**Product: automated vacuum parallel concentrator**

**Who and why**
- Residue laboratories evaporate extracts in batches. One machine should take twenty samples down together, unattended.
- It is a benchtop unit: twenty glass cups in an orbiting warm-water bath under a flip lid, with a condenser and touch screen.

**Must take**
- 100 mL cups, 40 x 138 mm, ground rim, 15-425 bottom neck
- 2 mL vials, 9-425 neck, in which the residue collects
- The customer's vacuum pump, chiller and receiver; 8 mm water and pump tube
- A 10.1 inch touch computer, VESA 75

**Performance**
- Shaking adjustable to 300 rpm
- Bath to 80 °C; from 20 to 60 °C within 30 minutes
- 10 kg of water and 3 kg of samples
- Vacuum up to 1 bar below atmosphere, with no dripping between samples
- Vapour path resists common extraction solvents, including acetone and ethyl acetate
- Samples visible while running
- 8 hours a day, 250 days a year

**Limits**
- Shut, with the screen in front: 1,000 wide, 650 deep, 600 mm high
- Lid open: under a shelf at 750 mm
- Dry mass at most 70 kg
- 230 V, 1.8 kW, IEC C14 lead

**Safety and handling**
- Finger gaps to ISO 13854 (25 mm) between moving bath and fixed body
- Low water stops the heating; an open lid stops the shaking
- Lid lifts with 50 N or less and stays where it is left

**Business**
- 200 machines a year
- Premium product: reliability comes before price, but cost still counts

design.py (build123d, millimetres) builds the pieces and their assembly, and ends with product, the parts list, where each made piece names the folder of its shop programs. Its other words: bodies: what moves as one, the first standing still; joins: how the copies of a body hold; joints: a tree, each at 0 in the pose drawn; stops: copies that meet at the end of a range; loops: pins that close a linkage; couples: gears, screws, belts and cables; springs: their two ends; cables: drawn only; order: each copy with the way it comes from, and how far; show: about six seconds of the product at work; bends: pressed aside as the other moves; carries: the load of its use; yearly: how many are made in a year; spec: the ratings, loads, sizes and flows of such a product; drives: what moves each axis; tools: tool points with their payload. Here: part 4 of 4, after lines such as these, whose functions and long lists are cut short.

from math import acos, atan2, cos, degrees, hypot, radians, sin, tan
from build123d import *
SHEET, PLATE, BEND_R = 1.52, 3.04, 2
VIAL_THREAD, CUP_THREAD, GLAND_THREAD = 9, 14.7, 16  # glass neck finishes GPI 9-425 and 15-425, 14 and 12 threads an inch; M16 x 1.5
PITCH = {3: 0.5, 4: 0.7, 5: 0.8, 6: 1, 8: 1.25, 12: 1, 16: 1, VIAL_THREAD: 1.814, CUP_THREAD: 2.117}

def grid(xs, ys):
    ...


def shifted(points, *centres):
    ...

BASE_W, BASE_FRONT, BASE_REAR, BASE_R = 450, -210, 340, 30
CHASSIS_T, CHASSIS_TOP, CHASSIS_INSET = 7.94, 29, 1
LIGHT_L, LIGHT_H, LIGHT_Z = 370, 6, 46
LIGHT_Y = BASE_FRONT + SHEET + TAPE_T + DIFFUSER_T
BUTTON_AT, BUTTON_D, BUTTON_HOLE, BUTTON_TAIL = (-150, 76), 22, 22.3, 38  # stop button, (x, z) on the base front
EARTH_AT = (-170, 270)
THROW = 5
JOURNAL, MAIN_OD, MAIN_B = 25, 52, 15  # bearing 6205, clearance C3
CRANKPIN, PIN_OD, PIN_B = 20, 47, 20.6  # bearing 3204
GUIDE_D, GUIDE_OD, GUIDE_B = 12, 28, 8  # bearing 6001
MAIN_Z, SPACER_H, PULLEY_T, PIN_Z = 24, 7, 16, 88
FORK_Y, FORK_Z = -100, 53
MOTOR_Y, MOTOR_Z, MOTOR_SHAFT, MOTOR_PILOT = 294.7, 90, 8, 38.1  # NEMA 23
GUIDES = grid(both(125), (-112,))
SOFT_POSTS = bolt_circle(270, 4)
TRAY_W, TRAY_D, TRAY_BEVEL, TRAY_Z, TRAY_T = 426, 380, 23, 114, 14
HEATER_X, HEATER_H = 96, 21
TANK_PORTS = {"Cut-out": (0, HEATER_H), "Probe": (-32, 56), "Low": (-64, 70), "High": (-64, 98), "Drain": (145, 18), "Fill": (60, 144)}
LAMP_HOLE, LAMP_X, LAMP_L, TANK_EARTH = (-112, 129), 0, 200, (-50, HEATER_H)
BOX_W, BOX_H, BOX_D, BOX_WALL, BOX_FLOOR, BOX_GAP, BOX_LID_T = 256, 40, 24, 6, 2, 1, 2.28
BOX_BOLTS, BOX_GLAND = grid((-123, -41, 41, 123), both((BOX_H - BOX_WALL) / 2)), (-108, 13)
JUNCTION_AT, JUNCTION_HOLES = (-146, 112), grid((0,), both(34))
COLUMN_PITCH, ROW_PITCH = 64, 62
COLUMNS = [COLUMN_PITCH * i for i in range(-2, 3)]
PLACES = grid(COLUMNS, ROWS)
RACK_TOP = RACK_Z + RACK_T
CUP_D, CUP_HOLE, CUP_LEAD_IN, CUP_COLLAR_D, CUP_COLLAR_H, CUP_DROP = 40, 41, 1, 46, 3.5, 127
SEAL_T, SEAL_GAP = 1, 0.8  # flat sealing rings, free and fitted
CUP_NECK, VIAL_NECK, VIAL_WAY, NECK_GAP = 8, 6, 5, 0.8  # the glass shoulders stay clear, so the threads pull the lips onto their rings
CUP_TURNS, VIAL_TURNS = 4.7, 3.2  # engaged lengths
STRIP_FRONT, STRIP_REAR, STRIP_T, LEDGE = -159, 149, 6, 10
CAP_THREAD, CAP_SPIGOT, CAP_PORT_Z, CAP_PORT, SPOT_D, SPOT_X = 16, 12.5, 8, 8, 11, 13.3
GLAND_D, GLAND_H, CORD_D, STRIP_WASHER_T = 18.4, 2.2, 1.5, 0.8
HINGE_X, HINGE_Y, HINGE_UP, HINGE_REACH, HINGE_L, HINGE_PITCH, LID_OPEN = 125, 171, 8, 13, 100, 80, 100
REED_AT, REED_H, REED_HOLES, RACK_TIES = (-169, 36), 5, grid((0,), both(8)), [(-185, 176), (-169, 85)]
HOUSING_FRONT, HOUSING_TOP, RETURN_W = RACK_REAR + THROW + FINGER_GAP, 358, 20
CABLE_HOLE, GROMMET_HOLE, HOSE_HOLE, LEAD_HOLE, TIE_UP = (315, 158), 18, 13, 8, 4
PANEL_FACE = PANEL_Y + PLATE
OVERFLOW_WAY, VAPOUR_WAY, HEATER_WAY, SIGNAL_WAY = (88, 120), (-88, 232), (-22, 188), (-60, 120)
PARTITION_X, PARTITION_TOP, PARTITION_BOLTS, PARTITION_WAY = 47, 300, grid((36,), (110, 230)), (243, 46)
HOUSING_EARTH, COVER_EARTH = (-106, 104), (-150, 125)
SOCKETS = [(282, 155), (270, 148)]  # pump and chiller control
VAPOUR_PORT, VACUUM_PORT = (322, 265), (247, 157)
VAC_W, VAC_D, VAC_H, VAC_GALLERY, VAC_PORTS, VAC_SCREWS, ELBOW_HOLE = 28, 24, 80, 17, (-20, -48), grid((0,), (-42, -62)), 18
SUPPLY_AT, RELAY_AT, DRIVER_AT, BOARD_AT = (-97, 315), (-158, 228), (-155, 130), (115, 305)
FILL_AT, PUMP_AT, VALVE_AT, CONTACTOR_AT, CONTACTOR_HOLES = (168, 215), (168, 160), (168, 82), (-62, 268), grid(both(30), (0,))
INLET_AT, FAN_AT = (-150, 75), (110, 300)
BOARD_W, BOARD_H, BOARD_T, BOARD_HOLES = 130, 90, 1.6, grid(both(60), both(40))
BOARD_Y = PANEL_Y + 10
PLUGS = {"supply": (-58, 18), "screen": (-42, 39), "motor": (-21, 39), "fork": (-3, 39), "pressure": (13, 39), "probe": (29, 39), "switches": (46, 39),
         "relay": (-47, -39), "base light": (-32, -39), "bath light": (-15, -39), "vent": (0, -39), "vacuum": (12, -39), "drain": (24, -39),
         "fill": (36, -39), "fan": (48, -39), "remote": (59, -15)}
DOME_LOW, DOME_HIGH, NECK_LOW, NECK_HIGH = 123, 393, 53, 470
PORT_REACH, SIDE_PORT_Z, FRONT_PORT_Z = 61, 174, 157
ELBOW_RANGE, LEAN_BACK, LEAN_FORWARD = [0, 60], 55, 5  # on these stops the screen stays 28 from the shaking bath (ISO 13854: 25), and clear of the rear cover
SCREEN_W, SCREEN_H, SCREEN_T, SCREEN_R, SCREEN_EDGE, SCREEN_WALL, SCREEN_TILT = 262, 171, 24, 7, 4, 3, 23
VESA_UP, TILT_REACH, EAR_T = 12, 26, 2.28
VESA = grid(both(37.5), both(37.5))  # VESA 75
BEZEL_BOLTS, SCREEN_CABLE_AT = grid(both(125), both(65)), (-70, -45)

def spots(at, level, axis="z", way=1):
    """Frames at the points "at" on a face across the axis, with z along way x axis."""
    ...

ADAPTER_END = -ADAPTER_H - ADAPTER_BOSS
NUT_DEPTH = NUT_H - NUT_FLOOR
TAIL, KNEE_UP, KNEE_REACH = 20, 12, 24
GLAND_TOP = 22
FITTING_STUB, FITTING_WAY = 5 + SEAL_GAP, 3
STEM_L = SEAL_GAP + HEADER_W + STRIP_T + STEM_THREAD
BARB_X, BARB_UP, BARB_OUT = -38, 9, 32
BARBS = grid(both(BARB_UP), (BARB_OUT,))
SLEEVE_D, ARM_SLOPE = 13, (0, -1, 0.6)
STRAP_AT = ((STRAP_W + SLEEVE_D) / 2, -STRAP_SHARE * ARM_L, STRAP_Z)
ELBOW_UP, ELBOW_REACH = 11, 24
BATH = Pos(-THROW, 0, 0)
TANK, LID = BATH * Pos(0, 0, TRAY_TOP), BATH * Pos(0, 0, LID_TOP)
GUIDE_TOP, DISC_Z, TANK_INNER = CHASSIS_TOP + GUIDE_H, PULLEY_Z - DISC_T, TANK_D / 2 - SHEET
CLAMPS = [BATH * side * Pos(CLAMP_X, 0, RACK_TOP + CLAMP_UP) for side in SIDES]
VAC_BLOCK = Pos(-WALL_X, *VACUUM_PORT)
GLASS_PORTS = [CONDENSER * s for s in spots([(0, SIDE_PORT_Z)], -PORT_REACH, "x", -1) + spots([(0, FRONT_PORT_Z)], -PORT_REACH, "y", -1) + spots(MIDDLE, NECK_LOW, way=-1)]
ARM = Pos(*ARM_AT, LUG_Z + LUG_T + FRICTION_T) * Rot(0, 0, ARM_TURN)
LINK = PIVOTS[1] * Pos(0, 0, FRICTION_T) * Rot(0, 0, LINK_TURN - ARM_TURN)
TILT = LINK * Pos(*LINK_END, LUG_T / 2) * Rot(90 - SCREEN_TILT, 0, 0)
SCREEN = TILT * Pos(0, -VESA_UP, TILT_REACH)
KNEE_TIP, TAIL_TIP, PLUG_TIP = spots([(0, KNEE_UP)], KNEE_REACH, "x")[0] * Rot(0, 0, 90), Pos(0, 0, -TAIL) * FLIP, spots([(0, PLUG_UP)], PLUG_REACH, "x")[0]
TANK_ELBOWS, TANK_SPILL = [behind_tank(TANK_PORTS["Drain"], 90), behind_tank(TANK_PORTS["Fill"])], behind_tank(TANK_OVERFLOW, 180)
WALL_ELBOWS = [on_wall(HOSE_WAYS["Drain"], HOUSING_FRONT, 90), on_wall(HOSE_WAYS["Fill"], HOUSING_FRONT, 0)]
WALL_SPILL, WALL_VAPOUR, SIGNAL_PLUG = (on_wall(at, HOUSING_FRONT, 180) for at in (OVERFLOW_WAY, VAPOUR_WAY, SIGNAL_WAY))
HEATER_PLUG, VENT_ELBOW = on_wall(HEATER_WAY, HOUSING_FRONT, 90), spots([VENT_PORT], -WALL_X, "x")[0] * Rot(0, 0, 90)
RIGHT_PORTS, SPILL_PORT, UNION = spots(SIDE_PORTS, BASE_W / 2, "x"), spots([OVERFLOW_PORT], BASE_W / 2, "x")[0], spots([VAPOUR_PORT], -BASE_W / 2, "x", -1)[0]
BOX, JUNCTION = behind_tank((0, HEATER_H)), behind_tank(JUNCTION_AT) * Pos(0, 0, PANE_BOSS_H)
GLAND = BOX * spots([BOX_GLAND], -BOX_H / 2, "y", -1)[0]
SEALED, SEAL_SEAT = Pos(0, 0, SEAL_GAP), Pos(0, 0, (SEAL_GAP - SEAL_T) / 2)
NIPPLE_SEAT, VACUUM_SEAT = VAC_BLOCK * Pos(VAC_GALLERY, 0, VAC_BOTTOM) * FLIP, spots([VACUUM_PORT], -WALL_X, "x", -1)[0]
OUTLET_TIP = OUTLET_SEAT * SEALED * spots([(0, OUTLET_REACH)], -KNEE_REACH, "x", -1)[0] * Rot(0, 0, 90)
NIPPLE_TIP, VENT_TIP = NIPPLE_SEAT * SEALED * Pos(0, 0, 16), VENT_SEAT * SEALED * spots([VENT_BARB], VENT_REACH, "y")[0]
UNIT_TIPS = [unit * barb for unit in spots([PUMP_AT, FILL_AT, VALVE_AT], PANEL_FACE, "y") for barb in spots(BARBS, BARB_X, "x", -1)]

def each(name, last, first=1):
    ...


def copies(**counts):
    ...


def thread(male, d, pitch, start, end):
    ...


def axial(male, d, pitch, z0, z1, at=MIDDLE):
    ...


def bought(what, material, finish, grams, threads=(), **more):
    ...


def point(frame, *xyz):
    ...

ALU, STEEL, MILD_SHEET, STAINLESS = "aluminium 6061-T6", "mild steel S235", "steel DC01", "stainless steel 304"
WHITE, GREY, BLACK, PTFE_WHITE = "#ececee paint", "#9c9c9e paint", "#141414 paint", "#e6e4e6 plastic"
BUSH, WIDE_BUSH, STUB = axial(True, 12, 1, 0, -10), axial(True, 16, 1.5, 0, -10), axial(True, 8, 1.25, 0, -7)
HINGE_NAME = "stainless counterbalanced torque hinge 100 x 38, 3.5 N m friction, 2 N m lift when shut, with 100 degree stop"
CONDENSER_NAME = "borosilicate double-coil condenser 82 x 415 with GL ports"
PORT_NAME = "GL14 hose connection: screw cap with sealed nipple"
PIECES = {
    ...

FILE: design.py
    "Sample cup": bought("borosilicate concentration cup 100 mL, 40 x 138, ground rim, 15-425 neck", "glass", "#35a9b8 plastic", 105,
                         axial(True, CUP_THREAD, PITCH[CUP_THREAD], -CUP_DROP, -CUP_DROP - NECK_GAP - CUP_TURNS)),
    "Vial": bought("amber sample vial 2 mL, 9-425 neck", "glass", "#3a322c plastic", 2.5, axial(True, VIAL_THREAD, PITCH[VIAL_THREAD], 0, NECK_GAP + VIAL_TURNS)),
    "Cup seal": bought("PTFE-skinned soft silicone sponge gasket 37.5 x 46 x 4, 8 N at 1 mm", "foam", "black rubber", 1.2),
    **{name: bought(f"flat sealing ring {size}", "rubber FFKM", "black rubber", grams) for name, size, grams in (
        ("Adapter seal", "6 x 12.6 x 1", 0.18), ("Vial seal", "5 x 7.5 x 1", 0.05), ("Fitting seal", "6 x 9 x 1", 0.07), ("Port seal", "8 x 11 x 1", 0.08),
        ("Elbow seal", "12 x 16 x 1", 0.16), ("Drain seal", "6 x 11 x 7", 0.85))},
    "Cap seal": {"bought": "ORING 16x1.5", "material": "rubber FFKM"},
    "Lid strip": bought("toughened glass 308 x 63.5 x 6, drilled and notched", "glass", "clear", 274),
    "Strip washer": bought("nylon washer DIN 9021 M3", "PA6", "white plastic", 0.05),
    "Cap elbow": bought("PFA swivel elbow M6, barb for 6 x 4 tube", "PTFE", PTFE_WHITE, 2.5, [thread(True, 6, 1, (0, 0, 0), (-FITTING_STUB, 0, 0))]),
    "Tube fitting": bought("PFA straight fitting M6, barb for 6 x 4 tube", "PTFE", PTFE_WHITE, 0.8, axial(True, 6, 1, 0, -FITTING_STUB)),
    "Drain stem": bought("PFA banjo bolt M6 x 24, barb for 6 x 4 tube", "PTFE", PTFE_WHITE, 1.6, axial(True, 6, 1, 8 - STEM_L, -STEM_L)),
    "Vapour tube": bought("FEP tube 6 x 4, 97 mm", "PTFE", "clear", 3.3, tube=6),
    "Manifold plug": bought("PFA screw plug M8 with collar", "PTFE", PTFE_WHITE, 1.3, STUB),
    "Vapour elbow": bought("PFA long swivel elbow M8, 8 mm barb", "PTFE", PTFE_WHITE, 6, STUB),
    "Hose nipple": bought("PFA hose nipple M8", "PTFE", PTFE_WHITE, 1.7, STUB),
    "Lid knob": bought("fluted knob 22 mm with M5 x 19 steel stud", "steel", "black plastic", 9, axial(True, 5, 0.8, 0, -19)),
    "Lid switch": bought("reed switch 24 V in a flange case", "ABS", "black plastic", 3),
    "Hinge base": bought(HINGE_NAME, STAINLESS, "stainless steel", 125),
    "Hinge flap": bought(HINGE_NAME, STAINLESS, "stainless steel", 80),
    "Grommet": bought("grommet 14 x 18", "rubber EPDM", "grey rubber", 1),
    "Lead grommet": bought("grommet 3 x 8", "rubber EPDM", "grey rubber", 0.3),
    "Hose grommet": bought("grommet 8 x 13", "rubber EPDM", "grey rubber", 0.6),
    "Hole plug": bought("snap-in hole plug 8 mm", "PA6", "black plastic", 0.3),
    "Arm cable tie": bought("rubber cable tie 8 x 180", "rubber EPDM", "black rubber", 1.5),
    "Cable clamp": bought("self-adhesive cable clamp 3 mm", "PA6", "white plastic", 0.3),
    "Diffuser tape": bought("double-sided acrylic foam tape 0.5 x 5, 770 mm", "foam", "grey rubber", 1),
    "Power supply": bought("enclosed power supply 230 V to 24 V 8.4 A, 200 W", "aluminium", "aluminium", 470),
    "Heater relay": bought("solid-state relay 230 V 25 A, 24 V input", "PBT", "black plastic", 90),
    "Safety contactor": bought("two-pole power relay 250 V 25 A, coil 24 V 2 W, flange mount", "PBT", "black plastic", 90),
    "Motor driver": bought("brushless motor driver 24 V 15 A peak, with enable input", "aluminium", BLACK, 190),
    "Fill valve": bought("water solenoid valve 24 V 4 W, normally closed, with 1 L/min flow regulator", "PP", "#3a6fb0 plastic", 110),
    "Drain pump": bought("diaphragm water pump 24 V 7 W", "PP", "black plastic", 130),
    "Vacuum valve": bought("PTFE solenoid valve 24 V 4 W, normally closed", "PTFE", PTFE_WHITE, 150),
    "Vent valve": bought("screw-in vent solenoid valve 24 V 2 W, normally open", "stainless steel 316", "black plastic", 45, STUB),
    "Pressure sensor": bought("ceramic absolute pressure sensor 0 to 1.1 bar, 5 V", "stainless steel 316", "stainless steel", 45, STUB),
    "Mains inlet": bought("IEC C14 inlet 230 V 10 A with switch, fuse and filter", "PA6", "black plastic", 90),
    "Fan": bought("fan 60 x 15, 24 V 2 W", "PBT", "black plastic", 35),
    "Side port": bought("bulkhead union M12 x 1, push-in for 8 mm tube outside, hose nipple inside", "PP", "#9fc6d8 plastic", 4, BUSH),
    "Vapour union": bought("PFA bulkhead hose union M12 x 1", "PTFE", "grey plastic", 5, BUSH),
    "Vacuum elbow": bought("PFA swivel hose elbow M12 x 1", "PTFE", "grey plastic", 6, BUSH),
    "Signal socket": bought("M5 panel socket, 3 poles", "brass", "black plastic", 3, axial(True, 5, 0.5, 0, -8)),
    "Condenser": bought(CONDENSER_NAME, "glass", "clear", 560, axial(True, 18, 3, NECK_HIGH, NECK_HIGH - 20) + axial(True, 14, 2.5, NECK_LOW, NECK_LOW + 14) + [
        thread(True, 14, 2.5, (-PORT_REACH, 0, SIDE_PORT_Z), (14 - PORT_REACH, 0, SIDE_PORT_Z)), thread(True, 14, 2.5, (0, -PORT_REACH, FRONT_PORT_Z), (0, 14 - PORT_REACH, FRONT_PORT_Z))]),
    "Condenser coil": bought(CONDENSER_NAME, "glass", "#4aa8d8 plastic", 380),
    "Top cap": bought("GL18 screw cap with PTFE liner", "PBT", "#b8161c plastic", 6, axial(False, 18, 3, 0, 19)),
    "Port cap": bought(PORT_NAME, "PBT", "#b8161c plastic", 4, axial(False, 14, 2.5, 0, 15)),
    "Port nipple": bought(PORT_NAME, "PP", "grey plastic", 1.5),
    "Touch screen": bought("10.1 inch open-frame touch computer 24 V 12 W, RS-485 and wireless", "aluminium", "#eeeeee plastic", 850, axial(False, 4, 0.7, 0, 7, shifted(VESA, (0, VESA_UP)))),
}
for wet in ("False floor screw", "Tank screw", "Shelf screw", "Rack screw", "Rim screw", "Guard screw", "Strip screw", "Header screw", "Handle screw", "Block screw", "Keeper screw", "Flap screw", "Riser screw",
            "Rack washer", "Lid switch screw", "Boss screw", "Terminal cover screw", "Tank nut", "Roller pin"):
    PIECES[wet].update(material=STAINLESS, finish="stainless steel")
PIECES["Guard nut"].update(material="hardened stainless steel A286", finish="stainless steel")  # the kind made for stainless sheet
PIECES["Sealing cap"]["threads"] = PIECES["Outlet screw"]["threads"] = axial(True, CAP_THREAD, 1, -STRIP_T - GLAND_H, -CAP_SPIGOT)
PIECES["Vial adapter"]["threads"] = (axial(False, CUP_THREAD, PITCH[CUP_THREAD], 0, -CUP_TURNS)
                                     + axial(False, VIAL_THREAD, PITCH[VIAL_THREAD], ADAPTER_END, ADAPTER_END + VIAL_TURNS))
PIECES["Seal nut"]["threads"] = axial(False, CAP_THREAD, 1, 0, 1.5 - NUT_DEPTH)
PIECES["Vapour manifold"]["threads"] = axial(False, CAP_THREAD, 1, 0, 1.5 - NUT_DEPTH, grid(COLUMNS, (0,)))

BODIES = {
    "base": ["Chassis-1"],
    "crank": copies(Eccentric_shaft=1, Shaft_key=1, Shaft_spacer=1, Shaft_washer=2, Main_pulley=1, Counterweight=2, Weight_screw=3, Encoder_disc=1,
                    Trim_weight=1, Trim_screw=2, Main_bearing_inner=2, Hub_bearing_inner=1) + each("Shaft screw, thread lock", 2) + each("Disc screw, thread lock", 2),
    "rotor": copies(Motor_rotor=1, Motor_pulley=1, Pulley_set_screw=1),
    "left guide": ["Guide crank-1", *each("Guide bearing inner", 3)],
    "right guide": ["Guide crank-2", *each("Guide bearing inner", 6, 4)],
    "bath": copies(Tray=1, Tray_hub=1, Hub_bearing_outer=1, Hub_screw=4, Post_insert=4, Silicone_post_screw=4, Drip_skirt=1, Corner_post=4, Tray_screw=8, Tank_body=1, Tank_side=2,
                   Earth_stud=1, Earth_nut=1, Front_gasket=2, Front_window=1, Side_gasket=4, Side_window=2, Heater=1, Temperature_probe=1, Level_switch=2, Tank_nipple=2,
                   Tank_nut=8, Bath_light=1, False_floor=1, Floor_boss=4, False_floor_screw=4, Tank_tab=4, Tank_screw=4, Rim_gasket=1, Guard_nut=3, Rack_washer=4, Adapter_seal=20,
                   Top_rim=1, Rim_screw=8, Window_guard=1, Guard_screw=3, Bath_gasket=1, Rack_plate=1, Rack_screw=8,
                   Rack_spacer=4, Rack_shelf=1, Shelf_screw=4, Sample_cup=20, Vial_adapter=20, Vial=20, Lid_switch=1, Lid_switch_screw=2, Hinge_riser=2, Hinge_base=2,
                   Riser_screw=4, Clamp_block=4, Block_screw=8, Guide_bush=2, Front_frame=1, Side_frame=2, Wall_boss=24, Setting_sleeve=22, Boss_screw=24, Overflow_nipple=1, Wide_nut=1,
                   Terminal_box=1, Terminal_gasket=1, Terminal_cover=1, Terminal_cover_screw=8, Cable_gland=1, Sensor_junction=1, Lead_grommet=1, Tank_mat=1,
                   Tank_spacer=4, Vial_seal=20, Hose_clip=2, Overflow_clip=1, Cable_clamp=2)
    + ["Thermal cut-out-1", "Bearing cap-2", *each("Bearing cap screw", 8, 5), "Guide bearing outer-3", "Guide bearing outer-6"],
    "lid": copies(Lid_frame=1, Lid_strip=5, Strip_screw=10, Column_header=5, Header_plug=10, Header_screw=10, Sealing_cap=20, Outlet_banjo=5, Outlet_screw=5, Seal_nut=20,
                  Cup_seal=20, Cap_seal=35, Strip_washer=20, Cap_elbow=25, Tube_fitting=20, Drain_stem=5, Drain_seal=5, Fitting_seal=50, Vapour_tube=25, Vapour_manifold=1,
                  Manifold_plug=2, Vapour_elbow=1, Vapour_clip=1, Port_seal=3, Lid_handle=1, Handle_screw=2, Lid_magnet=1, Hinge_flap=2, Flap_screw=4, Clamp_keeper=2,
                  Keeper_roller=2, Roller_pin=2, Keeper_screw=4, Lid_knob=2, Rest_post=2),
    "right clamp": ["Clamp spindle-1", "Clamp claw-1", "Clamp bail-1", *each("Clamp wave washer", 2)],
    "left clamp": ["Clamp spindle-2", "Clamp claw-2", "Clamp bail-2", *each("Clamp wave washer", 4, 3)],
    "arm": copies(Screen_arm=1, Pivot_pin=2, Friction_washer=2, Pivot_spring=2, Pivot_washer=2, Pivot_screw=2, Stop_pin=2, Arm_cable_tie=1),
    "link": copies(Screen_link=1, Tilt_pin=1),
    "screen": copies(Screen_back=1, Screen_bezel=1, Touch_screen=1, Bezel_screw=4, Screen_screw=4, Tilt_bracket=2, Tilt_washer=2, Tilt_bolt=1, Tilt_spring=1, Tilt_nut=1),
}


def joined(how, firsts, seconds):
    return [[a, seconds[i * len(seconds) // len(firsts)], how] for i, a in enumerate(firsts)]


JOINS = [
    # TIG seams and weld studs
    *joined("weld", ["Base deck-1", *each("Shell tab", 4)], ["Base skirt-1"]), *joined("weld", each("Collar half", 2), ["Base deck-1"]),
    *joined("weld", [*each("Shell tab", 8, 5), "Earth stud-2", *each("Partition stud", 2)], ["Rear housing-1"]), *joined("weld", copies(Tank_side=2, Floor_boss=4, Earth_stud=1), ["Tank body-1"]),
    *joined("weld", [f"Tank tab-{i}" for i in (2, 4, 1, 3)], each("Tank side", 2)),
    *joined("weld", each("Wall boss", 8) + each("Wall boss", 24, 23), ["Tank body-1"]), *joined("weld", each("Wall boss", 22, 9), each("Tank side", 2)),
    *joined("weld", each("Clamp claw", 2), each("Clamp spindle", 2)), *joined("weld", each("Clamp bail", 2), each("Clamp spindle", 2)),
    # Silicone sealant on the tank's epoxy coat at bath light and terminal box, and at the rim gasket; epoxy at the magnet; adhesive tape elsewhere
    *joined("glue", ["Light diffuser-1", "Base skirt-1"], ["Diffuser tape-1"]), ["Tank mat-1", "Tank body-1", "glue"],
    *joined("glue", each("Cable clamp", 2), ["Rack plate-1"]), ["Base light-1", "Light diffuser-1", "glue"], ["Splash mat-1", "Base deck-1", "glue"],
    *joined("glue", ["Terminal box-1", "Bath light-1"], ["Tank body-1"]), ["Rim gasket-1", "Top rim-1", "glue"], ["Lid magnet-1", "Lid frame-1", "glue"],
    *joined("glue", each("Ring liner", 4), ["Lower ring-1", "Lower ring-1", "Ring saddle-1", "Ring strap-1"]),
    # Bearing rings
    *joined("press", each("Main bearing inner", 2), ["Eccentric shaft-1"]), *joined("press", each("Main bearing outer", 2), ["Main housing-1"]),
    ["Hub bearing outer-1", "Tray hub-1", "press"], *joined("press", [f"Guide bearing inner-{i}" for i in (1, 2, 4, 5)], each("Guide crank", 2)),
    # These two are slip fits, which their rubber bushes keep on their shoulders
    *joined("rests", ["Guide bearing inner-3", "Guide bearing inner-6"], each("Guide crank", 2)),
    *joined("press", each("Guide bearing outer", 6), [f"Guide {seat}-{i}" for i in (1, 2) for seat in ("housing", "housing", "bush")]),
    *joined("press", each("Guide bush", 2), ["Tray-1"]),
    # Self-clinching nuts and standoffs
    *joined("press", copies(Cover_nut=6, Panel_standoff=4), ["Rear housing-1"]), *joined("press", each("Board standoff", 4) + each("Unit nut", 14), ["Equipment panel-1"]),
    *joined("press", each("Guard nut", 3), ["Window guard-1"]),
    *joined("press", each("Cup seal", 20), each("Seal nut", 20)),
    *joined("press", each("Vapour tube", 25), each("Cap elbow", 25)), *joined("press", each("Vapour tube", 25), copies(Tube_fitting=20, Drain_stem=5)),
    # Plugs and pins
    *joined("press", each("Header plug", 10), each("Column header", 5)), *joined("press", each("Roller pin", 2), each("Clamp keeper", 2)),
    *joined("press", each("Pivot pin", 2) + each("Stop pin", 2), ["Screen arm-1"]), ["Tilt pin-1", "Screen link-1", "press"],
    *joined("rests", each("Sample cup", 20), ["Rack plate-1"]),
    *joined("crimp", each("Hose clip", 18), [*copies(Tank_nipple=2, Wall_elbow=3), *copies(Wall_elbow=2, Side_port=3),
                                             *[unit for unit in copies(Drain_pump=1, Fill_valve=1, Vacuum_valve=1) for _ in BARBS], "Hose nipple-1", "Vent valve-1"]),
    *joined("crimp", each("Vapour clip", 4), ["Vapour elbow-1", "Vapour wall elbow-1", "Vapour wall elbow-1", "Vapour union-1"]),
    *joined("crimp", each("Overflow clip", 4), ["Overflow nipple-1", "Overflow elbow-1", "Overflow elbow-1", "Overflow port-1"]),
    ["Arm cable tie-1", "Screen arm-1", "tie"], ["Hole plug-1", "Rear housing-1", "snap"],
    *joined("clamp", each("Ring liner", 4, 3), ["Condenser-1"]),
]

UP, DOWN, LEFT, RIGHT, FRONT, BACK = [0, 0, 1], [0, 0, -1], [-1, 0, 0], [1, 0, 0], [0, -1, 0], [0, 1, 0]


def heading(frame, *xyz):
    return [round(v, 6) for v in (frame * Pos(*xyz)).position - frame.position]


def step(names, way=None, travel=30, **more):
    return {"put": [names] if isinstance(names, str) else names, **({"from": way, "travel": travel} if way else {}), **more}


def group(name, first, *steps):
    return {"group": name, "steps": [step(first), *steps]}


def rings(kind, i, way):
    return step([f"{kind} bearing inner-{i}", f"{kind} bearing outer-{i}"], way, 40)


EAR_WAYS = [heading(TILT, s, 0, 0) for s in (1, -1)]
TO_USER, TO_ARM = heading(TILT, 0, 0, 1), heading(TILT, 0, 0, -1)
# Welded groups are coated before anything soft goes in, and leads and hoses go on before their nuts and covers; neither has a step
ORDER = [
    step("Chassis-1"), step(each("Foot nut", 4), DOWN), step(each("Foot", 4), DOWN), step("Earth terminal-1", UP), step("Earth screw-1", UP),
    step("Main housing-1", UP), step(each("Main housing screw", 4), UP), rings("Main", 1, UP), rings("Main", 2, UP), step("Bearing cap-1", UP), step(each("Bearing cap screw", 4), UP),
    group("crank", "Eccentric shaft-1", step("Shaft key-1", RIGHT), step("Main pulley-1", DOWN, 60), step("Shaft spacer-1", DOWN, 50), step("Encoder disc-1", DOWN, 50),
          step(each("Disc screw, thread lock", 2), DOWN), step("Trim weight-1", DOWN, 50), step(each("Trim screw", 2), DOWN),
          step("Counterweight-1", UP, 40), step("Counterweight-2", UP, 40), step(each("Weight screw", 3), UP, 50)),
    step("@crank", UP, 60), step("Shaft washer-1", DOWN), step("Shaft screw, thread lock-1", DOWN),
    step(each("Sensor spacer", 2), UP), step("Speed sensor-1", FRONT), step(each("Sensor screw", 2), UP, 40),
    step(each("Guide housing", 2), UP, 90), step(each("Guide screw", 6), DOWN), *[rings("Guide", i, UP) for i in (1, 2, 4, 5)], step(each("Guide crank", 2), UP),
    group("motor", "Motor bracket-1", step(["Motor-1", "Motor rotor-1"], UP, 40), step(each("Motor screw", 4), UP, 105), step(each("Motor nut", 4), DOWN, 60),
          step("Motor pulley-1", DOWN, 60), step("Pulley set screw-1", BACK)),
    step("@motor", UP, 100), step("Belt-1", in_place="wound"), step(each("Bracket screw, thread lock", 4), UP),
    group("housing", "Rear housing-1", step(each("Shell tab", 8, 5), DOWN), step("Earth stud-2", BACK), step(each("Panel standoff", 4), FRONT), step(each("Cover nut", 6), FRONT, 10),
          step(each("Partition stud", 2), BACK), step("Grommet-1", RIGHT), step("Earth nut-2", BACK)),
    step("@housing", UP, 170),
    group("shell", "Base skirt-1", step(each("Shell tab", 4), DOWN), step("Base deck-1", UP), step("Collar half-1", UP), step("Collar half-2", UP),
          step("Diffuser tape-1", BACK), step("Light diffuser-1", BACK), step("Base light-1", BACK), step("Splash mat-1", UP),
          step("Stop button-1", FRONT, 50), step("Stop nut-1", BACK, 40)),
    step("@shell", UP, 340), step(each("Tab screw", 8), DOWN),
    step(copies(Wall_elbow=2, Vapour_wall_elbow=1, Overflow_elbow=1, Heater_socket=1, Bath_socket=1), FRONT), step(["Heater plug-1", "Bath plug-1"], FRONT),
    step(each("Wall nut", 4) + each("Wide nut", 3, 2), BACK), step("Hose clip-3", UP, 12), step("Hose clip-4", RIGHT, 12), step(["Vapour clip-2", "Overflow clip-2"], LEFT, 12),
    step(["Hose clip-6", "Hose clip-7", "Vapour clip-3", "Overflow clip-3"], BACK, 12),
    *[step([f"Silicone post-{i}", f"Post insert-{i}", f"Post insert-{i + 4}"], UP, 100) for i in range(1, 5)], step(each("Post foot screw", 4), DOWN),
    group("hub", "Tray hub-1", rings("Hub", 1, DOWN), step("Bearing cap-2", DOWN), step(each("Bearing cap screw", 8, 5), DOWN)),
    group("tray", "Tray-1", step("@hub", DOWN), step(each("Hub screw", 4), UP), step("Drip skirt-1", DOWN), step(each("Corner post", 4), UP), step(each("Tray screw", 8), DOWN, 40)),
    # The tray goes onto the crankpin alone; the guide pins stand in view in its open bores, and get their bearings from above.
    # Belt and sensor are reached from above in the same way: two plugs and four hoses off, then rack, rim, tank and tray.
    step("@tray", UP, 340), step("Shaft washer-2", UP), step("Shaft screw, thread lock-2", UP),
    *[s for i in (1, 2) for s in (group(f"guide {i}", f"Guide bush-{i}", rings("Guide", 3 * i, UP)), step(f"@guide {i}", UP))], step(each("Silicone post screw", 4), UP),
    *[group(f"wall {i}", f"Tank side-{i}", step(each("Wall boss", 8 + 7 * i, 2 + 7 * i), way)) for i, way in ((1, LEFT), (2, RIGHT))],
    group("tank", "Tank body-1", step([*each("Wall boss", 8), *each("Wall boss", 24, 23), "Earth stud-1"], BACK), step(each("Floor boss", 4), UP, 170),
          step("@wall 1", RIGHT), step("@wall 2", LEFT), step(each("Tank tab", 4), DOWN), step(["Earth nut-1", *each("Setting sleeve", 8)], BACK),
          step(each("Setting sleeve", 15, 9), LEFT), step(each("Setting sleeve", 22, 16), RIGHT),
          *[step(name, BACK) for name in ("Front gasket-1", "Front window-1", "Front gasket-2")], step("Front frame-1", path=[[0, 2, 0], [0, 0, 170]]), step(each("Boss screw", 8), BACK),
          *[step(name, path=[[x, 0, 0], [0, 0, 170]]) for i, x in ((1, -10), (2, 10))
            for name in (f"Side gasket-{2 * i - 1}", f"Side window-{i}", f"Side gasket-{2 * i}", f"Side frame-{i}")],
          step(each("Boss screw", 15, 9), LEFT, 10), step(each("Boss screw", 22, 16), RIGHT, 10),
          step("Thermal cut-out-1", FRONT), step("Heater-1", path=[[0, -25, 0], [0, 0, 170]]),
          step(copies(Tank_nipple=2, Overflow_nipple=1, Lead_grommet=1), BACK), step([*each("Tank nut", 8, 7), "Wide nut-1"], FRONT),
          group("box", "Terminal box-1", step("Cable gland-1", UP)), step("@box", BACK), step(each("Tank nut", 3), BACK),
          step("False floor-1", UP, 170), step(each("False floor screw", 4), UP, 150),
          step(["Temperature probe-1", *each("Level switch", 2), "Bath light-1"], FRONT), step(each("Tank nut", 6, 4), BACK),
          step("Terminal gasket-1", BACK), step(["Terminal cover-1", "Sensor junction-1"], BACK), step(each("Terminal cover screw", 8) + each("Boss screw", 24, 23), BACK),
          step("Hose clip-1", UP, 12), step("Hose clip-2", RIGHT, 12), step("Overflow clip-1", LEFT, 12), step("Tank mat-1", DOWN)),
    step(each("Tank spacer", 4), UP), step("@tank", UP, 240), step(each("Tank screw", 4), UP),
    group("guard", "Window guard-1", step(each("Guard nut", 3), DOWN)),
    group("rim", "Top rim-1", step("@guard", DOWN), step(each("Guard screw", 3), UP), step("Rim gasket-1", DOWN, 140)),
    step("@rim", UP, 210), step(each("Rim screw", 8), UP), step("Bath gasket-1", UP, 70), step(each("Rack washer", 4), UP),
    group("rack", "Rack plate-1", step(each("Rack spacer", 4), DOWN), step(each("Rack screw", 4), UP), step("Rack shelf-1", DOWN), step(each("Shelf screw", 4), DOWN),
          step(copies(Lid_switch=1, Cable_clamp=2), UP), step(each("Lid switch screw", 2), UP)),
    step("@rack", UP, 170), step(each("Rack screw", 8, 5), UP),
    *[s for i in range(1, 21) for s in (
        group(f"adapter {i}", f"Vial adapter-{i}", step(f"Adapter seal-{i}", UP), step(f"Vial seal-{i}", DOWN), step(f"Vial-{i}", DOWN)),
        group(f"cup {i}", f"Sample cup-{i}", step(f"@adapter {i}", DOWN)), step(f"@cup {i}", UP, 230))],
    *[group(f"header {i}", f"Column header-{i}", step(f"Header plug-{2 * i - 1}", FRONT), step(f"Header plug-{2 * i}", BACK),
            step(each("Fitting seal", 45, 26)[i - 1::5], UP), step(each("Tube fitting", 20)[i - 1::5], UP)) for i in range(1, 6)],
    *[group(f"cap {i}", f"Sealing cap-{i}", step(f"Fitting seal-{i}", RIGHT), step(f"Cap elbow-{i}", RIGHT)) for i in range(1, 21)],
    *[group(f"banjo {i}", f"Outlet banjo-{i}", step(f"Fitting seal-{20 + i}", RIGHT), step(f"Cap elbow-{20 + i}", RIGHT),
            step(f"Cap seal-{25 + i}", DOWN), step(f"Cap seal-{30 + i}", UP)) for i in range(1, 6)],
    *[group(f"nut {i}", f"Seal nut-{i}", step(f"Cap seal-{i}", UP), step(f"Cup seal-{i}", DOWN)) for i in range(1, 21)],
    *[group(f"keeper {i}", f"Clamp keeper-{i}", step(f"Keeper roller-{i}", UP), step(f"Roller pin-{i}", FRONT)) for i in (1, 2)],
    group("manifold", "Vapour manifold-1", *[step(f"{name}-{i}", way) for i, way in ((1, LEFT), (2, RIGHT)) for name in ("Port seal", "Manifold plug")],
          step("Port seal-3", BACK), step("Vapour elbow-1", BACK), step("Vapour clip-1", LEFT, 12), step(each("Cap seal", 25, 21), UP)),
    group("lid", "Lid frame-1", step(each("Lid strip", 5), UP), step(each("Strip washer", 10), UP), step(each("Strip screw", 10), UP),
          step("@manifold", DOWN), step(each("Drain seal", 5), UP), *[step(f"@header {i}", UP) for i in range(1, 6)],
          step(each("Strip washer", 20, 11) + each("Fitting seal", 50, 46), UP), step(copies(Header_screw=10, Drain_stem=5), UP),
          *[step(f"@banjo {i}", UP, 45) for i in range(1, 6)], step(each("Outlet screw", 5), UP, 45),
          *[s for i in range(1, 21) for s in (step(f"@cap {i}", UP, 45), step(f"@nut {i}", DOWN))],
          step("Lid handle-1", UP), step("@keeper 1", UP), step("@keeper 2", UP), step(copies(Handle_screw=2, Lid_magnet=1, Rest_post=2), DOWN), step(each("Lid knob", 2), UP),
          *[step([f"Hinge base-{i}", f"Hinge flap-{i}"], UP) for i in (1, 2)], step(each("Flap screw", 4) + each("Keeper screw", 4), UP), step(each("Vapour tube", 25), UP)),
    step(each("Hinge riser", 2), UP, 60), step("@lid", UP, 70), step(each("Riser screw", 4), UP, 40),
    *[s for i, way, ends in ((1, RIGHT, (BACK, FRONT)), (2, LEFT, (FRONT, BACK))) for s in (
        group(f"clamp {i}", f"Clamp spindle-{i}", step(f"Clamp claw-{i}", FRONT, 70), step(f"Clamp bail-{i}", UP),
              *[step(f"Clamp {name}-{2 * i - 1 + k}", ends[k]) for name in ("wave washer", "block") for k in (0, 1)]), step(f"@clamp {i}", way, 50))],
    step(each("Block screw", 8), UP),
    group("lower ring", "Lower ring-1", step(each("Ring liner", 2), UP)), step("@lower ring", LEFT), step(each("Ring screw", 2), RIGHT),
    group("panel", "Equipment panel-1", step(each("Board standoff", 4) + each("Unit nut", 14), FRONT),
          step(copies(Power_supply=1, Heater_relay=1, Safety_contactor=1, Motor_driver=1, Fill_valve=1, Drain_pump=1, Vacuum_valve=1, Control_board=1), BACK),
          step(each("Unit screw", 14) + each("Board screw", 4), BACK), step(each("Hose clip", 16, 11), LEFT, 12)),
    step("@panel", BACK, 120), step(each("Panel screw", 4), BACK),
    group("partition", "Partition-1", step("Hose grommet-1", RIGHT)), step("@partition", path=[[0, 12, 0], [0, 0, 4], [0, 110, 0]]), step(each("Partition nut", 2), BACK),
    step("Wall elbow-3", RIGHT, 22), step("Wall nut-5", LEFT), step("Hose clip-5", UP, 12),
    group("vacuum block", "Vacuum block-1", step("Port seal-4", DOWN), step("Hose nipple-1", DOWN), step(each("Port seal", 6, 5), BACK),
          step(["Pressure sensor-1", "Vent valve-1"], BACK), step(each("Hose clip", 18, 17), DOWN, 12)),
    step("@vacuum block", UP, 300), step([*each("Vacuum block screw", 2), "Elbow seal-1", "Vapour union-1", "Hole plug-1"], LEFT), step("Vacuum elbow-1", LEFT), step("Port nut-4", RIGHT),
    step(copies(Side_port=3, Overflow_port=1, Signal_socket=2), RIGHT), step([*copies(Port_nut=3, Socket_nut=2), "Wide nut-4"], LEFT, 22),
    step("Vapour clip-4", RIGHT, 12), step([*each("Hose clip", 10, 8), "Overflow clip-4"], LEFT, 12),
    step(["Condenser-1", "Condenser coil-1"], UP, 320),
    group("saddle", "Ring saddle-1", step("Ring liner-3", LEFT, 50)), step("@saddle", UP, 190), step(each("Ring screw", 4, 3), RIGHT),
    group("strap", "Ring strap-1", step("Ring liner-4", RIGHT, 50)), step("@strap", LEFT, 70), step(each("Strap screw", 2), LEFT, 50),
    step("Top cap-1", UP), *[step([f"Port cap-{i}", f"Port nipple-{i}"], way, 20) for i, way in ((1, LEFT), (2, FRONT), (3, DOWN))],
    group("arm mount", "Arm plate-1", step("Arm lug-1", RIGHT), step(each("Lug screw", 2), LEFT)),
    step("@arm mount", RIGHT), step("Backing plate-1", UP, 190), step(each("Arm plate screw", 4), LEFT, 18),
    group("arm", "Screen arm-1", step(["Pivot pin-1", "Stop pin-1"], DOWN), step(["Pivot pin-2", "Stop pin-2"], UP), step("Friction washer-1", DOWN), step("Friction washer-2", UP)),
    step("@arm", UP, 150), step("Pivot spring-1", DOWN), step("Pivot washer-1", DOWN), step("Pivot screw-1", DOWN),
    group("link", "Screen link-1", step("Tilt pin-1", EAR_WAYS[0], 40), *[step(f"{name}-{i}", EAR_WAYS[i - 1]) for i in (1, 2) for name in ("Tilt washer", "Tilt bracket")],
          step("Tilt bolt-1", EAR_WAYS[1], 50), step("Tilt spring-1", EAR_WAYS[0]), step("Tilt nut-1", EAR_WAYS[0])),
    step("@link", UP, 70), step("Pivot spring-2", UP), step("Pivot washer-2", UP), step("Pivot screw-2", UP),
    group("screen", "Screen back-1", step("Touch screen-1", TO_USER), step("Screen bezel-1", TO_USER), step(each("Bezel screw", 4), TO_ARM)),
    step("@screen", TO_USER), step(each("Screen screw", 4), TO_ARM, 15), step("Arm cable tie-1", in_place="tied"),
    group("cover", "Rear cover-1", step("Fan-1", FRONT), step("Mains inlet-1", BACK, 40),
          step(copies(Inlet_screw=2, Fan_screw=4, Cover_earth_screw=1), BACK), step([*each("Rear nut", 6), "Earth nut-3"], FRONT, 40)),
    step("@cover", BACK, 130), step(each("Cover screw", 6), BACK),
]


def cable(d, finish, *corners, moving=0, body="bath"):
    """A cable or hose round the given corners, of which the last so many are moving with the body."""
    line = [Vector(c) for c in corners]
    ways = [(b - a).normalized() for a, b in zip(line, line[1:])]
    halves = [0, *[tan(radians(a.get_angle(b) / 2)) for a, b in zip(ways, ways[1:])], 0]
    radii = [(b - a).length / 1.05 / (u + v or 1) for a, b, u, v in zip(line, line[1:], halves, halves[1:])]
    stations = [(0, line[0], ways[0])]
    for i, (a, b) in enumerate(zip(ways, ways[1:]), 1):
        reach = min(7 * d, radii[i - 1], radii[i]) * halves[i]
        stations += [(i, line[i] - a * reach, a), (i, line[i] + b * reach, b)]
    stations.append((len(ways), line[-1], ways[-1]))
    return {"d": d, "finish": finish, "through": [[body if i >= len(line) - moving else "base", list(p), list(way)] for i, p, way in stations]}


def loop(d, finish, fixed, moving, *between, middle="bath", body="bath"):
    """A free loop from a tip on the housing to one that moves, through places with their ways."""
    return {"d": d, "finish": finish, "through": [["base", point(fixed, 0, 0, 0), heading(fixed, 0, 0, 1)], *[[middle, list(at), list(way)] for at, way in between],
                                                  [body, point(moving, 0, 0, 0), heading(moving, 0, 0, -1)]]}


def leaving(tip, reach):
    return point(tip, 0, 0, 0), point(tip, 0, 0, reach)


def plug(name, lane):
    """A plug on the control board, and the corner where its lead turns off behind it."""
    x, z = BOARD_AT[0] + PLUGS[name][0], BOARD_AT[1] - PLUGS[name][1]
    return (x, BOARD_Y + BOARD_T, z), (x, back(lane), z)


def back(y):
    return HOUSING_FRONT + y


def across(name, lane):
    """From a plug on the board over the partition."""
    start, corner = plug(name, lane)
    return (start, corner) if corner[2] > PARTITION_TOP else (start, corner, *[(x, back(lane), PARTITION_TOP + 18) for x in (min(corner[0], 75), 15)])


def socket_back(way, dx, lane):
    return (way[0] + dx, back(lane), way[1]), (way[0] + dx, back(16), way[1])


def bath_lead(at, start, socket):
    """From a unit in the tank's rear wall to its socket on the junction; it rides on the bath and doesn't flex."""
    y, x, z = TANK_INNER + TAIL + 10, JUNCTION_AT[0] + 12, JUNCTION_AT[1] + socket
    return cable(3, LEAD, *[point(TANK, *p) for p in ((at[0], start, at[1]), (at[0], y, at[1]), (x, y - 5, z))], moving=3)


def terminal(at, dx, dz, depth, lane):
    return (at[0] + dx, back(lane), at[1] + dz), (at[0] + dx, PANEL_FACE + depth, at[1] + dz)


def inlet(dx, dz, lane):
    return (INLET_AT[0] + dx, BASE_REAR - 35, INLET_AT[1] + dz), (INLET_AT[0] + dx, back(lane), INLET_AT[1] + dz)


LIVE, NEUTRAL, EARTH, LEAD, POWER, HOSE, SLEEVE = "brown rubber", "blue rubber", "green rubber", "black rubber", "red rubber", "white rubber", "#a4a4a6 rubber"
# 230 V 10 A, from the fused and switched inlet: power supply 1 A; two-pole contactor, relay, cut-out and heater 6.5 A in 1.5 mm2; earth to chassis, tank, housing and cover.
# Live, neutral and earth cross to the bath in one sheathed chain cable, 3G1.5 PUR, arched at R50 from the plug's gland to the terminal box's.
# 24 V 8.4 A, from the power supply: motor driver 4.2 A; control board 2 A, which feeds valves, pump, fan, lights, relay input, contactor coil and screen.
# 5 V 0.5 A, from the board's converter: controller, speed sensor, pressure sensor; 3.3 V from it for the Pt100 amplifier.
# Motor: phases and Hall sensors in one cable from its driver; it has no brake. Each sensor, valve and fan has the board's plug of its name.
# Probe, floats, bath light and lid switch plug into the junction on the tank, whose one chain cable plugs into the housing.
# The low float breaks the contactor's coil and the relay's input, the high float the fill valve, the lid switch the driver's enable; the mains switch cuts all drives.
# The driver's 24 V plus runs through the stop button's two contacts in series, joined in at the driver; the motor lead takes it on to the board, which feeds the contactor's coil from it.
EARTH_FOOT = (EARTH_AT[0] + 4.2, EARTH_AT[1], CHASSIS_TOP + 0.8), (EARTH_AT[0] + 4.2, EARTH_AT[1], 50)
RACK_LEAD_Z, CORES = RACK_TOP + TIE_UP, (BOX_GLAND[0], BOX_WALL - BOX_H / 2, BOX_GLAND[1])
CABLES = [
    cable(6, LEAD, *inlet(-20, 5, 62), *terminal(SUPPLY_AT, -79, -15, 26, 62)),
    cable(3, LIVE, *inlet(-5, 5, 68), *terminal(CONTACTOR_AT, -10, 8, 34, 68)),
    cable(3, NEUTRAL, *inlet(10, 5, 72), *terminal(CONTACTOR_AT, 4, 8, 34, 72)),
    cable(3, LIVE, *terminal(CONTACTOR_AT, -16, -8, 34, 60)[::-1], *terminal(RELAY_AT, 10, 12, 23, 60)),
    cable(3, LIVE, *terminal(RELAY_AT, -8, 12, 23, 50)[::-1], *socket_back(HEATER_WAY, -4, 38)),
    cable(3, NEUTRAL, *terminal(CONTACTOR_AT, 4, -8, 34, 60)[::-1], *socket_back(HEATER_WAY, 4, 38)),
    *[cable(2.5, finish, *[point(BOX, *p) for p in corners], moving=len(corners)) for finish, corners in (
        (NEUTRAL, (CORES, (CORES[0], 0, 14), (-HEATER_X - 4.5, 0, 14))), (LIVE, (CORES, (CORES[0], 8, 16), (-20, 8, 16), (-4, 0, 16))),
        (EARTH, (CORES, (CORES[0], 9, 12), (TANK_EARTH[0] - 20, 9, 12), (TANK_EARTH[0] - 2, 0, 7.5))), (LIVE, ((4, 0, 15), (HEATER_X - 4.5, 0, 15))))],
    cable(3, EARTH, *inlet(-20, -7, 54.2), (EARTH_AT[0], back(54.2), CHASSIS_TOP + 0.8)),
    cable(3, EARTH, *EARTH_FOOT, (-95, back(50), 56), (-90, back(42), 150), *socket_back(HEATER_WAY, 0, 34)),
    cable(3, EARTH, *EARTH_FOOT, (HOUSING_EARTH[0], back(42), 50), *[(HOUSING_EARTH[0], back(y), HOUSING_EARTH[1]) for y in (42, 13.5)]),
    cable(3, EARTH, *[(HOUSING_EARTH[0], back(y), HOUSING_EARTH[1]) for y in (13.5, 92)], *[(COVER_EARTH[0], y, COVER_EARTH[1]) for y in (back(92), BASE_REAR - 10)]),
    cable(4, POWER, *terminal(SUPPLY_AT, 77, -20, 26, 60)[::-1], *across("supply", 60)[::-1]),
    cable(5, POWER, *terminal(SUPPLY_AT, 60, -20, 26, 66)[::-1], (-120, back(66), 288), *terminal(DRIVER_AT, 20, 30, 25, 66)),
    cable(6, LEAD, (DRIVER_AT[0] + 30, back(26), 118), (-88, back(26), 118), (-62, MOTOR_Y, 118), (-28, MOTOR_Y, 118)),
    cable(5, POWER, (DRIVER_AT[0] + 30, back(26), 95), (-62, back(26), 95), (-60, 190, 62), (-188, 80, 62), (-188, -110, 64),
          (BUTTON_AT[0], -150, BUTTON_AT[1]), (BUTTON_AT[0], BASE_FRONT + BUTTON_TAIL, BUTTON_AT[1])),
    cable(3, LEAD, *across("motor", 80), (-145, back(80), 250), *terminal(DRIVER_AT, 10, 15, 25, 80)),
    cable(3, LEAD, *plug("fork", 96), (60, back(96), 220), (60, back(96), 70), (60, 190, 70), (90, 150, 60), (100, 60, 38), (95, -55, 38), (60, FORK_Y + 3, 64), (4, FORK_Y + 3, 64)),
    cable(3, LEAD, *plug("base light", 72), (55, back(72), 240), (55, back(72), 62), (55, 190, 62), (78, 150, LIGHT_Z), (175, 60, LIGHT_Z), (175, LIGHT_Y + 3, LIGHT_Z)),
    cable(3, LEAD, *across("pressure", 96), (-60, back(108), 215), (-206, back(98), 200), *[point(VAC_BLOCK, VAC_GALLERY, y, VAC_PORTS[0]) for y in (71, 45 + SEAL_GAP)]),

    cable(3, LEAD, *plug("vent", 90), (-190, back(86), 344), (-190, back(90), 150), *[point(VAC_BLOCK, VAC_GALLERY, y, VAC_PORTS[1]) for y in (63, 43 + SEAL_GAP)]),
    cable(3, LEAD, *plug("relay", 48), (-118, back(48), 344), (-118, back(48), 216), *terminal(RELAY_AT, 10, -12, 23, 48)),
    cable(3, LEAD, *plug("relay", 64), (-20, back(64), 344), *terminal(CONTACTOR_AT, 19, 0, 34, 64)),
    *[cable(3, LEAD, *plug(name, lane), *terminal(at, dx, 0, depth, lane)) for name, at, dx, depth, lane in (
        ("fill", FILL_AT, 0, 42, 72), ("drain", PUMP_AT, -8, 46, 78), ("vacuum", VALVE_AT, -16, 44, 84))],
    cable(2.5, LEAD, *plug("fan", 111), (163, back(111), 320), (FAN_AT[0] + 30, back(111), 320)),
    *[cable(2.5, LEAD, *plug("remote", y - HOUSING_FRONT), (200, y, 280), (200, y, z), (BASE_W / 2 - 8, y, z)) for y, z in SOCKETS],
    *[cable(3, LEAD, *across(name, lane), (dx - 40, back(lane), z), *socket_back(SIGNAL_WAY, dx, 40))
      for name, lane, dx, z in (("probe", 76, -3, 230), ("switches", 72, 0, 230), ("bath light", 84, 3, 335))],
    *[bath_lead(TANK_PORTS[name], TANK_INNER + TAIL, socket) for name, socket in (("Probe", -23), ("Low", -11), ("High", 1))],
    cable(3, LEAD, *[point(TANK, x, TANK_INNER + y, LAMP_HOLE[1]) for x, y in (
        (LAMP_X - LAMP_L / 2 + 8, -3), (LAMP_X - LAMP_L / 2 + 8, -13), (LAMP_HOLE[0], -13), (LAMP_HOLE[0], 22), (JUNCTION_AT[0] + 12, 22))], moving=5),
    cable(3, LEAD, *[point(BATH, x, y, RACK_LEAD_Z) for x, y in ((REED_AT[0], REED_AT[1] + 13), (REED_AT[0], 96), (RACK_TIES[0][0], 116), (RACK_TIES[0][0], 205))],
          point(JUNCTION, -39, -20, 34), point(JUNCTION, -12, -20, 14), moving=6),
    # Loops across the gap: heater, signals, vapour, drain, fill and overflow.
    loop(8, LEAD, HEATER_PLUG * PLUG_TIP, GLAND * Pos(0, 0, GLAND_TOP), ((-67, 190, 267), (-1, -0.37, 0)), (point(GLAND, 0, 0, 49), DOWN)),
    loop(6, LEAD, SIGNAL_PLUG * PLUG_TIP, JUNCTION * spots([(0, 13)], 29, "y")[0], ((-136, 203, 146), (-1, -0.3, 1.2))),
    loop(10, HOSE, WALL_VAPOUR * KNEE_TIP, OUTLET_TIP, ((-154, 208, 271), UP), ((-100, 211, 310), RIGHT), middle="base", body="lid"),
    loop(8, HOSE, WALL_ELBOWS[0] * KNEE_TIP, TANK_ELBOWS[0] * KNEE_TIP, ((106, 196, 248), (1, -0.5, 0))),
    loop(8, HOSE, WALL_ELBOWS[1] * KNEE_TIP, TANK_ELBOWS[1] * KNEE_TIP, ((160, 192, 250), (0, -0.6, 0.8)), ((128, 175, 275), LEFT), middle="base"),
    loop(15, HOSE, WALL_SPILL * KNEE_TIP, TANK_SPILL * KNEE_TIP, ((3, 198, 180), (0, -0.35, 1)), middle="base"),
    {"d": SLEEVE_D, "finish": SLEEVE, "through": cable(SLEEVE_D, SLEEVE, *plug("screen", 85), (90, *CABLE_HOLE), (BASE_W / 2 + 10, *CABLE_HOLE))["through"] + [
        ["base", [309, 282, 219], [0, -0.5, 1]], ["arm", [296, 225, 286], [-0.2, -1, 0.8]], ["arm", point(ARM, *STRAP_AT), heading(ARM, *ARM_SLOPE)],
        ["link", [302, 20, 384], FRONT], ["screen", point(SCREEN, *SCREEN_CABLE_AT, PLATE - 12), TO_USER]]},
    # Vapour: manifold, housing, condenser, vacuum block, valve, pump port. Pump, chiller and the receiver on the condenser's bottom nipple stand apart.
    cable(10, HOSE, *leaving(WALL_VAPOUR * TAIL_TIP, 70), *leaving(UNION * TAIL_TIP, 40)[::-1]),
    {"d": 14, "finish": SLEEVE, "through": [["base", [-BASE_W / 2 - 10, *VAPOUR_PORT], LEFT], ["base", [-287, 331, 259], [-1, 0.1, -0.2]], ["base", [-347, 336, 238], [-1, 0, -0.4]],
                                            ["base", [-395, 306, 197], [0, -0.7, -0.7]], ["base", point(GLASS_PORTS[0], 0, 0, 11), RIGHT]]},
    {"d": 13, "finish": SLEEVE, "through": [["base", point(GLASS_PORTS[1], 0, 0, 11), FRONT], ["base", [-284, 194, 156], FRONT], ["base", [-260, 170, 153], RIGHT], ["base", [-236, 194, 155], BACK],
                                            ["base", point(VACUUM_SEAT * SEALED, 8 - ELBOW_REACH, 0, ELBOW_UP), BACK]]},
    cable(8, HOSE, *leaving(NIPPLE_TIP, 27), *[(x, *PARTITION_WAY) for x in (0, PARTITION_X + 18)], *leaving(UNIT_TIPS[5], 22)[::-1]),
    # The vent valve breathes through a port of its own in the left wall, which takes an exhaust or nitrogen line.
    cable(8, HOSE, point(VENT_TIP, 0, 0, 0), point(VENT_ELBOW * KNEE_TIP, 0, 0, 0)),
    # Water in, drain and pump to their side ports; drain and fill to the bath's loops; the overflow falls all the way to its own port.
    *[cable(8, HOSE, *leaving(UNIT_TIPS[i], 27), *leaving(port * TAIL_TIP, 102)[::-1]) for i, port in zip((3, 1, 4), RIGHT_PORTS)],
    *[cable(8, HOSE, *leaving(elbow * TAIL_TIP, PANEL_FACE + BARB_OUT - back(TAIL)), point(tip, 0, 0, 0)) for elbow, tip in zip(WALL_ELBOWS, UNIT_TIPS[::2])],
    cable(15, HOSE, *leaving(WALL_SPILL * TAIL_TIP, 32), *leaving(SPILL_PORT * TAIL_TIP, 108)[::-1]),
]


def hinge(name, on, moves, at, axis=UP, **more):
    return {"name": name, "type": "hinge", "on": on, "moves": moves, "at": at, "axis": axis, **more}


UNCLAMPED = {"left clamp": 90, "right clamp": 90}
TILT_RANGE = [SCREEN_TILT - LEAN_BACK, SCREEN_TILT + LEAN_FORWARD]

product = {
    "name": "Automated vacuum parallel concentrator",
    "yearly": 200,
    "pieces": PIECES,
    "bodies": BODIES,
    "joins": JOINS,
    "joints": [
        hinge("shake", "base", "crank", [0, 0, MAIN_Z + MAIN_B]),
        hinge("motor", "base", "rotor", [0, MOTOR_Y, MOTOR_Z]),
        hinge("eccentric", "crank", "bath", [-THROW, 0, PIN_Z + PIN_B / 2]),
        *[hinge(name, "base", name, [*at, GUIDE_TOP - GUIDE_B]) for name, at in zip(("left guide", "right guide"), GUIDES)],
        hinge("right clamp", "bath", "right clamp", point(CLAMPS[0], 0, 0, 0), BACK, range=[0, 90], holds_by=["Clamp wave washer-1", "Clamp block-1"]),
        hinge("left clamp", "bath", "left clamp", point(CLAMPS[1], 0, 0, 0), FRONT, range=[0, 90], holds_by=["Clamp wave washer-3", "Clamp block-3"]),
        hinge("lid", "bath", "lid", point(LID, 0, HINGE_Y, HINGE_UP), LEFT, range=[0, LID_OPEN], after=UNCLAMPED, holds_by=["Hinge base-1", "Hinge flap-1"]),
        hinge("arm swivel", "base", "arm", point(ARM, 0, 0, 0), range=[0, 180], holds_by=["Friction washer-1", "Arm lug-1"]),
        hinge("arm elbow", "arm", "link", point(LINK, 0, 0, 0), range=ELBOW_RANGE, holds_by=["Friction washer-2", "Screen link-1"]),
        hinge("screen tilt", "link", "screen", point(TILT, 0, 0, 0), EAR_WAYS[0], range=TILT_RANGE, holds_by=["Tilt washer-1", "Screen link-1"]),
    ],
    "loops": [{"between": [name, "bath"], "at": point(BATH, *at, TRAY_Z + GUIDE_B / 2), "axis": UP} for name, at in zip(("left guide", "right guide"), GUIDES)],
    "couples": [{"follows": "motor", "drive": "shake", "between": ["Motor pulley-1", "Main pulley-1"], "belt": "Belt-1"}],
    "springs": [{"copy": name, "from": ["base", [*at, CHASSIS_TOP]], "to": ["bath", point(BATH, *at, TRAY_Z)]} for name, at in zip(each("Silicone post", 4), SOFT_POSTS)],
    "bends": [[f"Keeper roller-{i}", f"Clamp claw-{i}"] for i in (1, 2)],
    "stops": [
        {"joint": "lid", "at": 0, "between": ["Rest post-1", "Rack plate-1"]}, {"joint": "lid", "at": LID_OPEN, "between": ["Hinge flap-1", "Hinge base-1"]},
        *[{"joint": name, "at": at, "between": [f"Clamp claw-{i}", other]} for i, name in ((1, "right clamp"), (2, "left clamp")) for at, other in ((0, f"Clamp keeper-{i}"), (90, "Rack plate-1"))],
        *[{"joint": "arm swivel", "at": at, "between": ["Stop pin-1", "Arm lug-1"]} for at in (0, 180)],
        *[{"joint": "arm elbow", "at": at, "between": ["Stop pin-2", "Screen link-1"]} for at in ELBOW_RANGE],
        *[{"joint": "screen tilt", "at": at, "between": ["Tilt pin-1", "Tilt bracket-1"]} for at in TILT_RANGE],
    ],
    "drives": [{"joint": "shake", "by": ["Motor-1", "Motor rotor-1"], "rated": 1.5, "peak": 4, "speed": 1800, "brake": False}],
    "tools": [{"on": "Rack plate-1", "at": point(BATH, COLUMN_PITCH / 2, -ROW_PITCH / 2, RACK_TOP), "payload_kg": 13}],
    "carries": [{"on": ["Tank body-1"], "newtons": 100}, {"on": ["Rack plate-1"], "newtons": 30}],
    "cables": CABLES,
    "order": ORDER,
    "show": [
        {"move": {**UNCLAMPED, "arm swivel": 20, "arm elbow": 15, "screen tilt": 15}, "seconds": 0.8},
        {"move": {"lid": LID_OPEN}, "seconds": 1.1}, {"move": {"lid": 0}, "seconds": 1.1},
        {"move": {**dict.fromkeys(UNCLAMPED, 0), "arm swivel": 0, "arm elbow": 0, "screen tilt": 0}, "seconds": 0.8},
        {"light": True, "seconds": 0.2}, {"move": {"shake": 1800}, "seconds": 3, "steady": True},
    ],
    "spec": {"grams": 62600, "volts": 230, "watts": 1800,
             "hot": {"Heater-1": 110}, "mates": [["Screen back-1", "VESA 75"]],
             "flows": [{"of": "air", "bar": 1, "in": point(BATH, *PLACES[0], RACK_TOP - 10), "out": point(OUTLET_TIP, 0, 0, -3), "bore": 2}]},
}
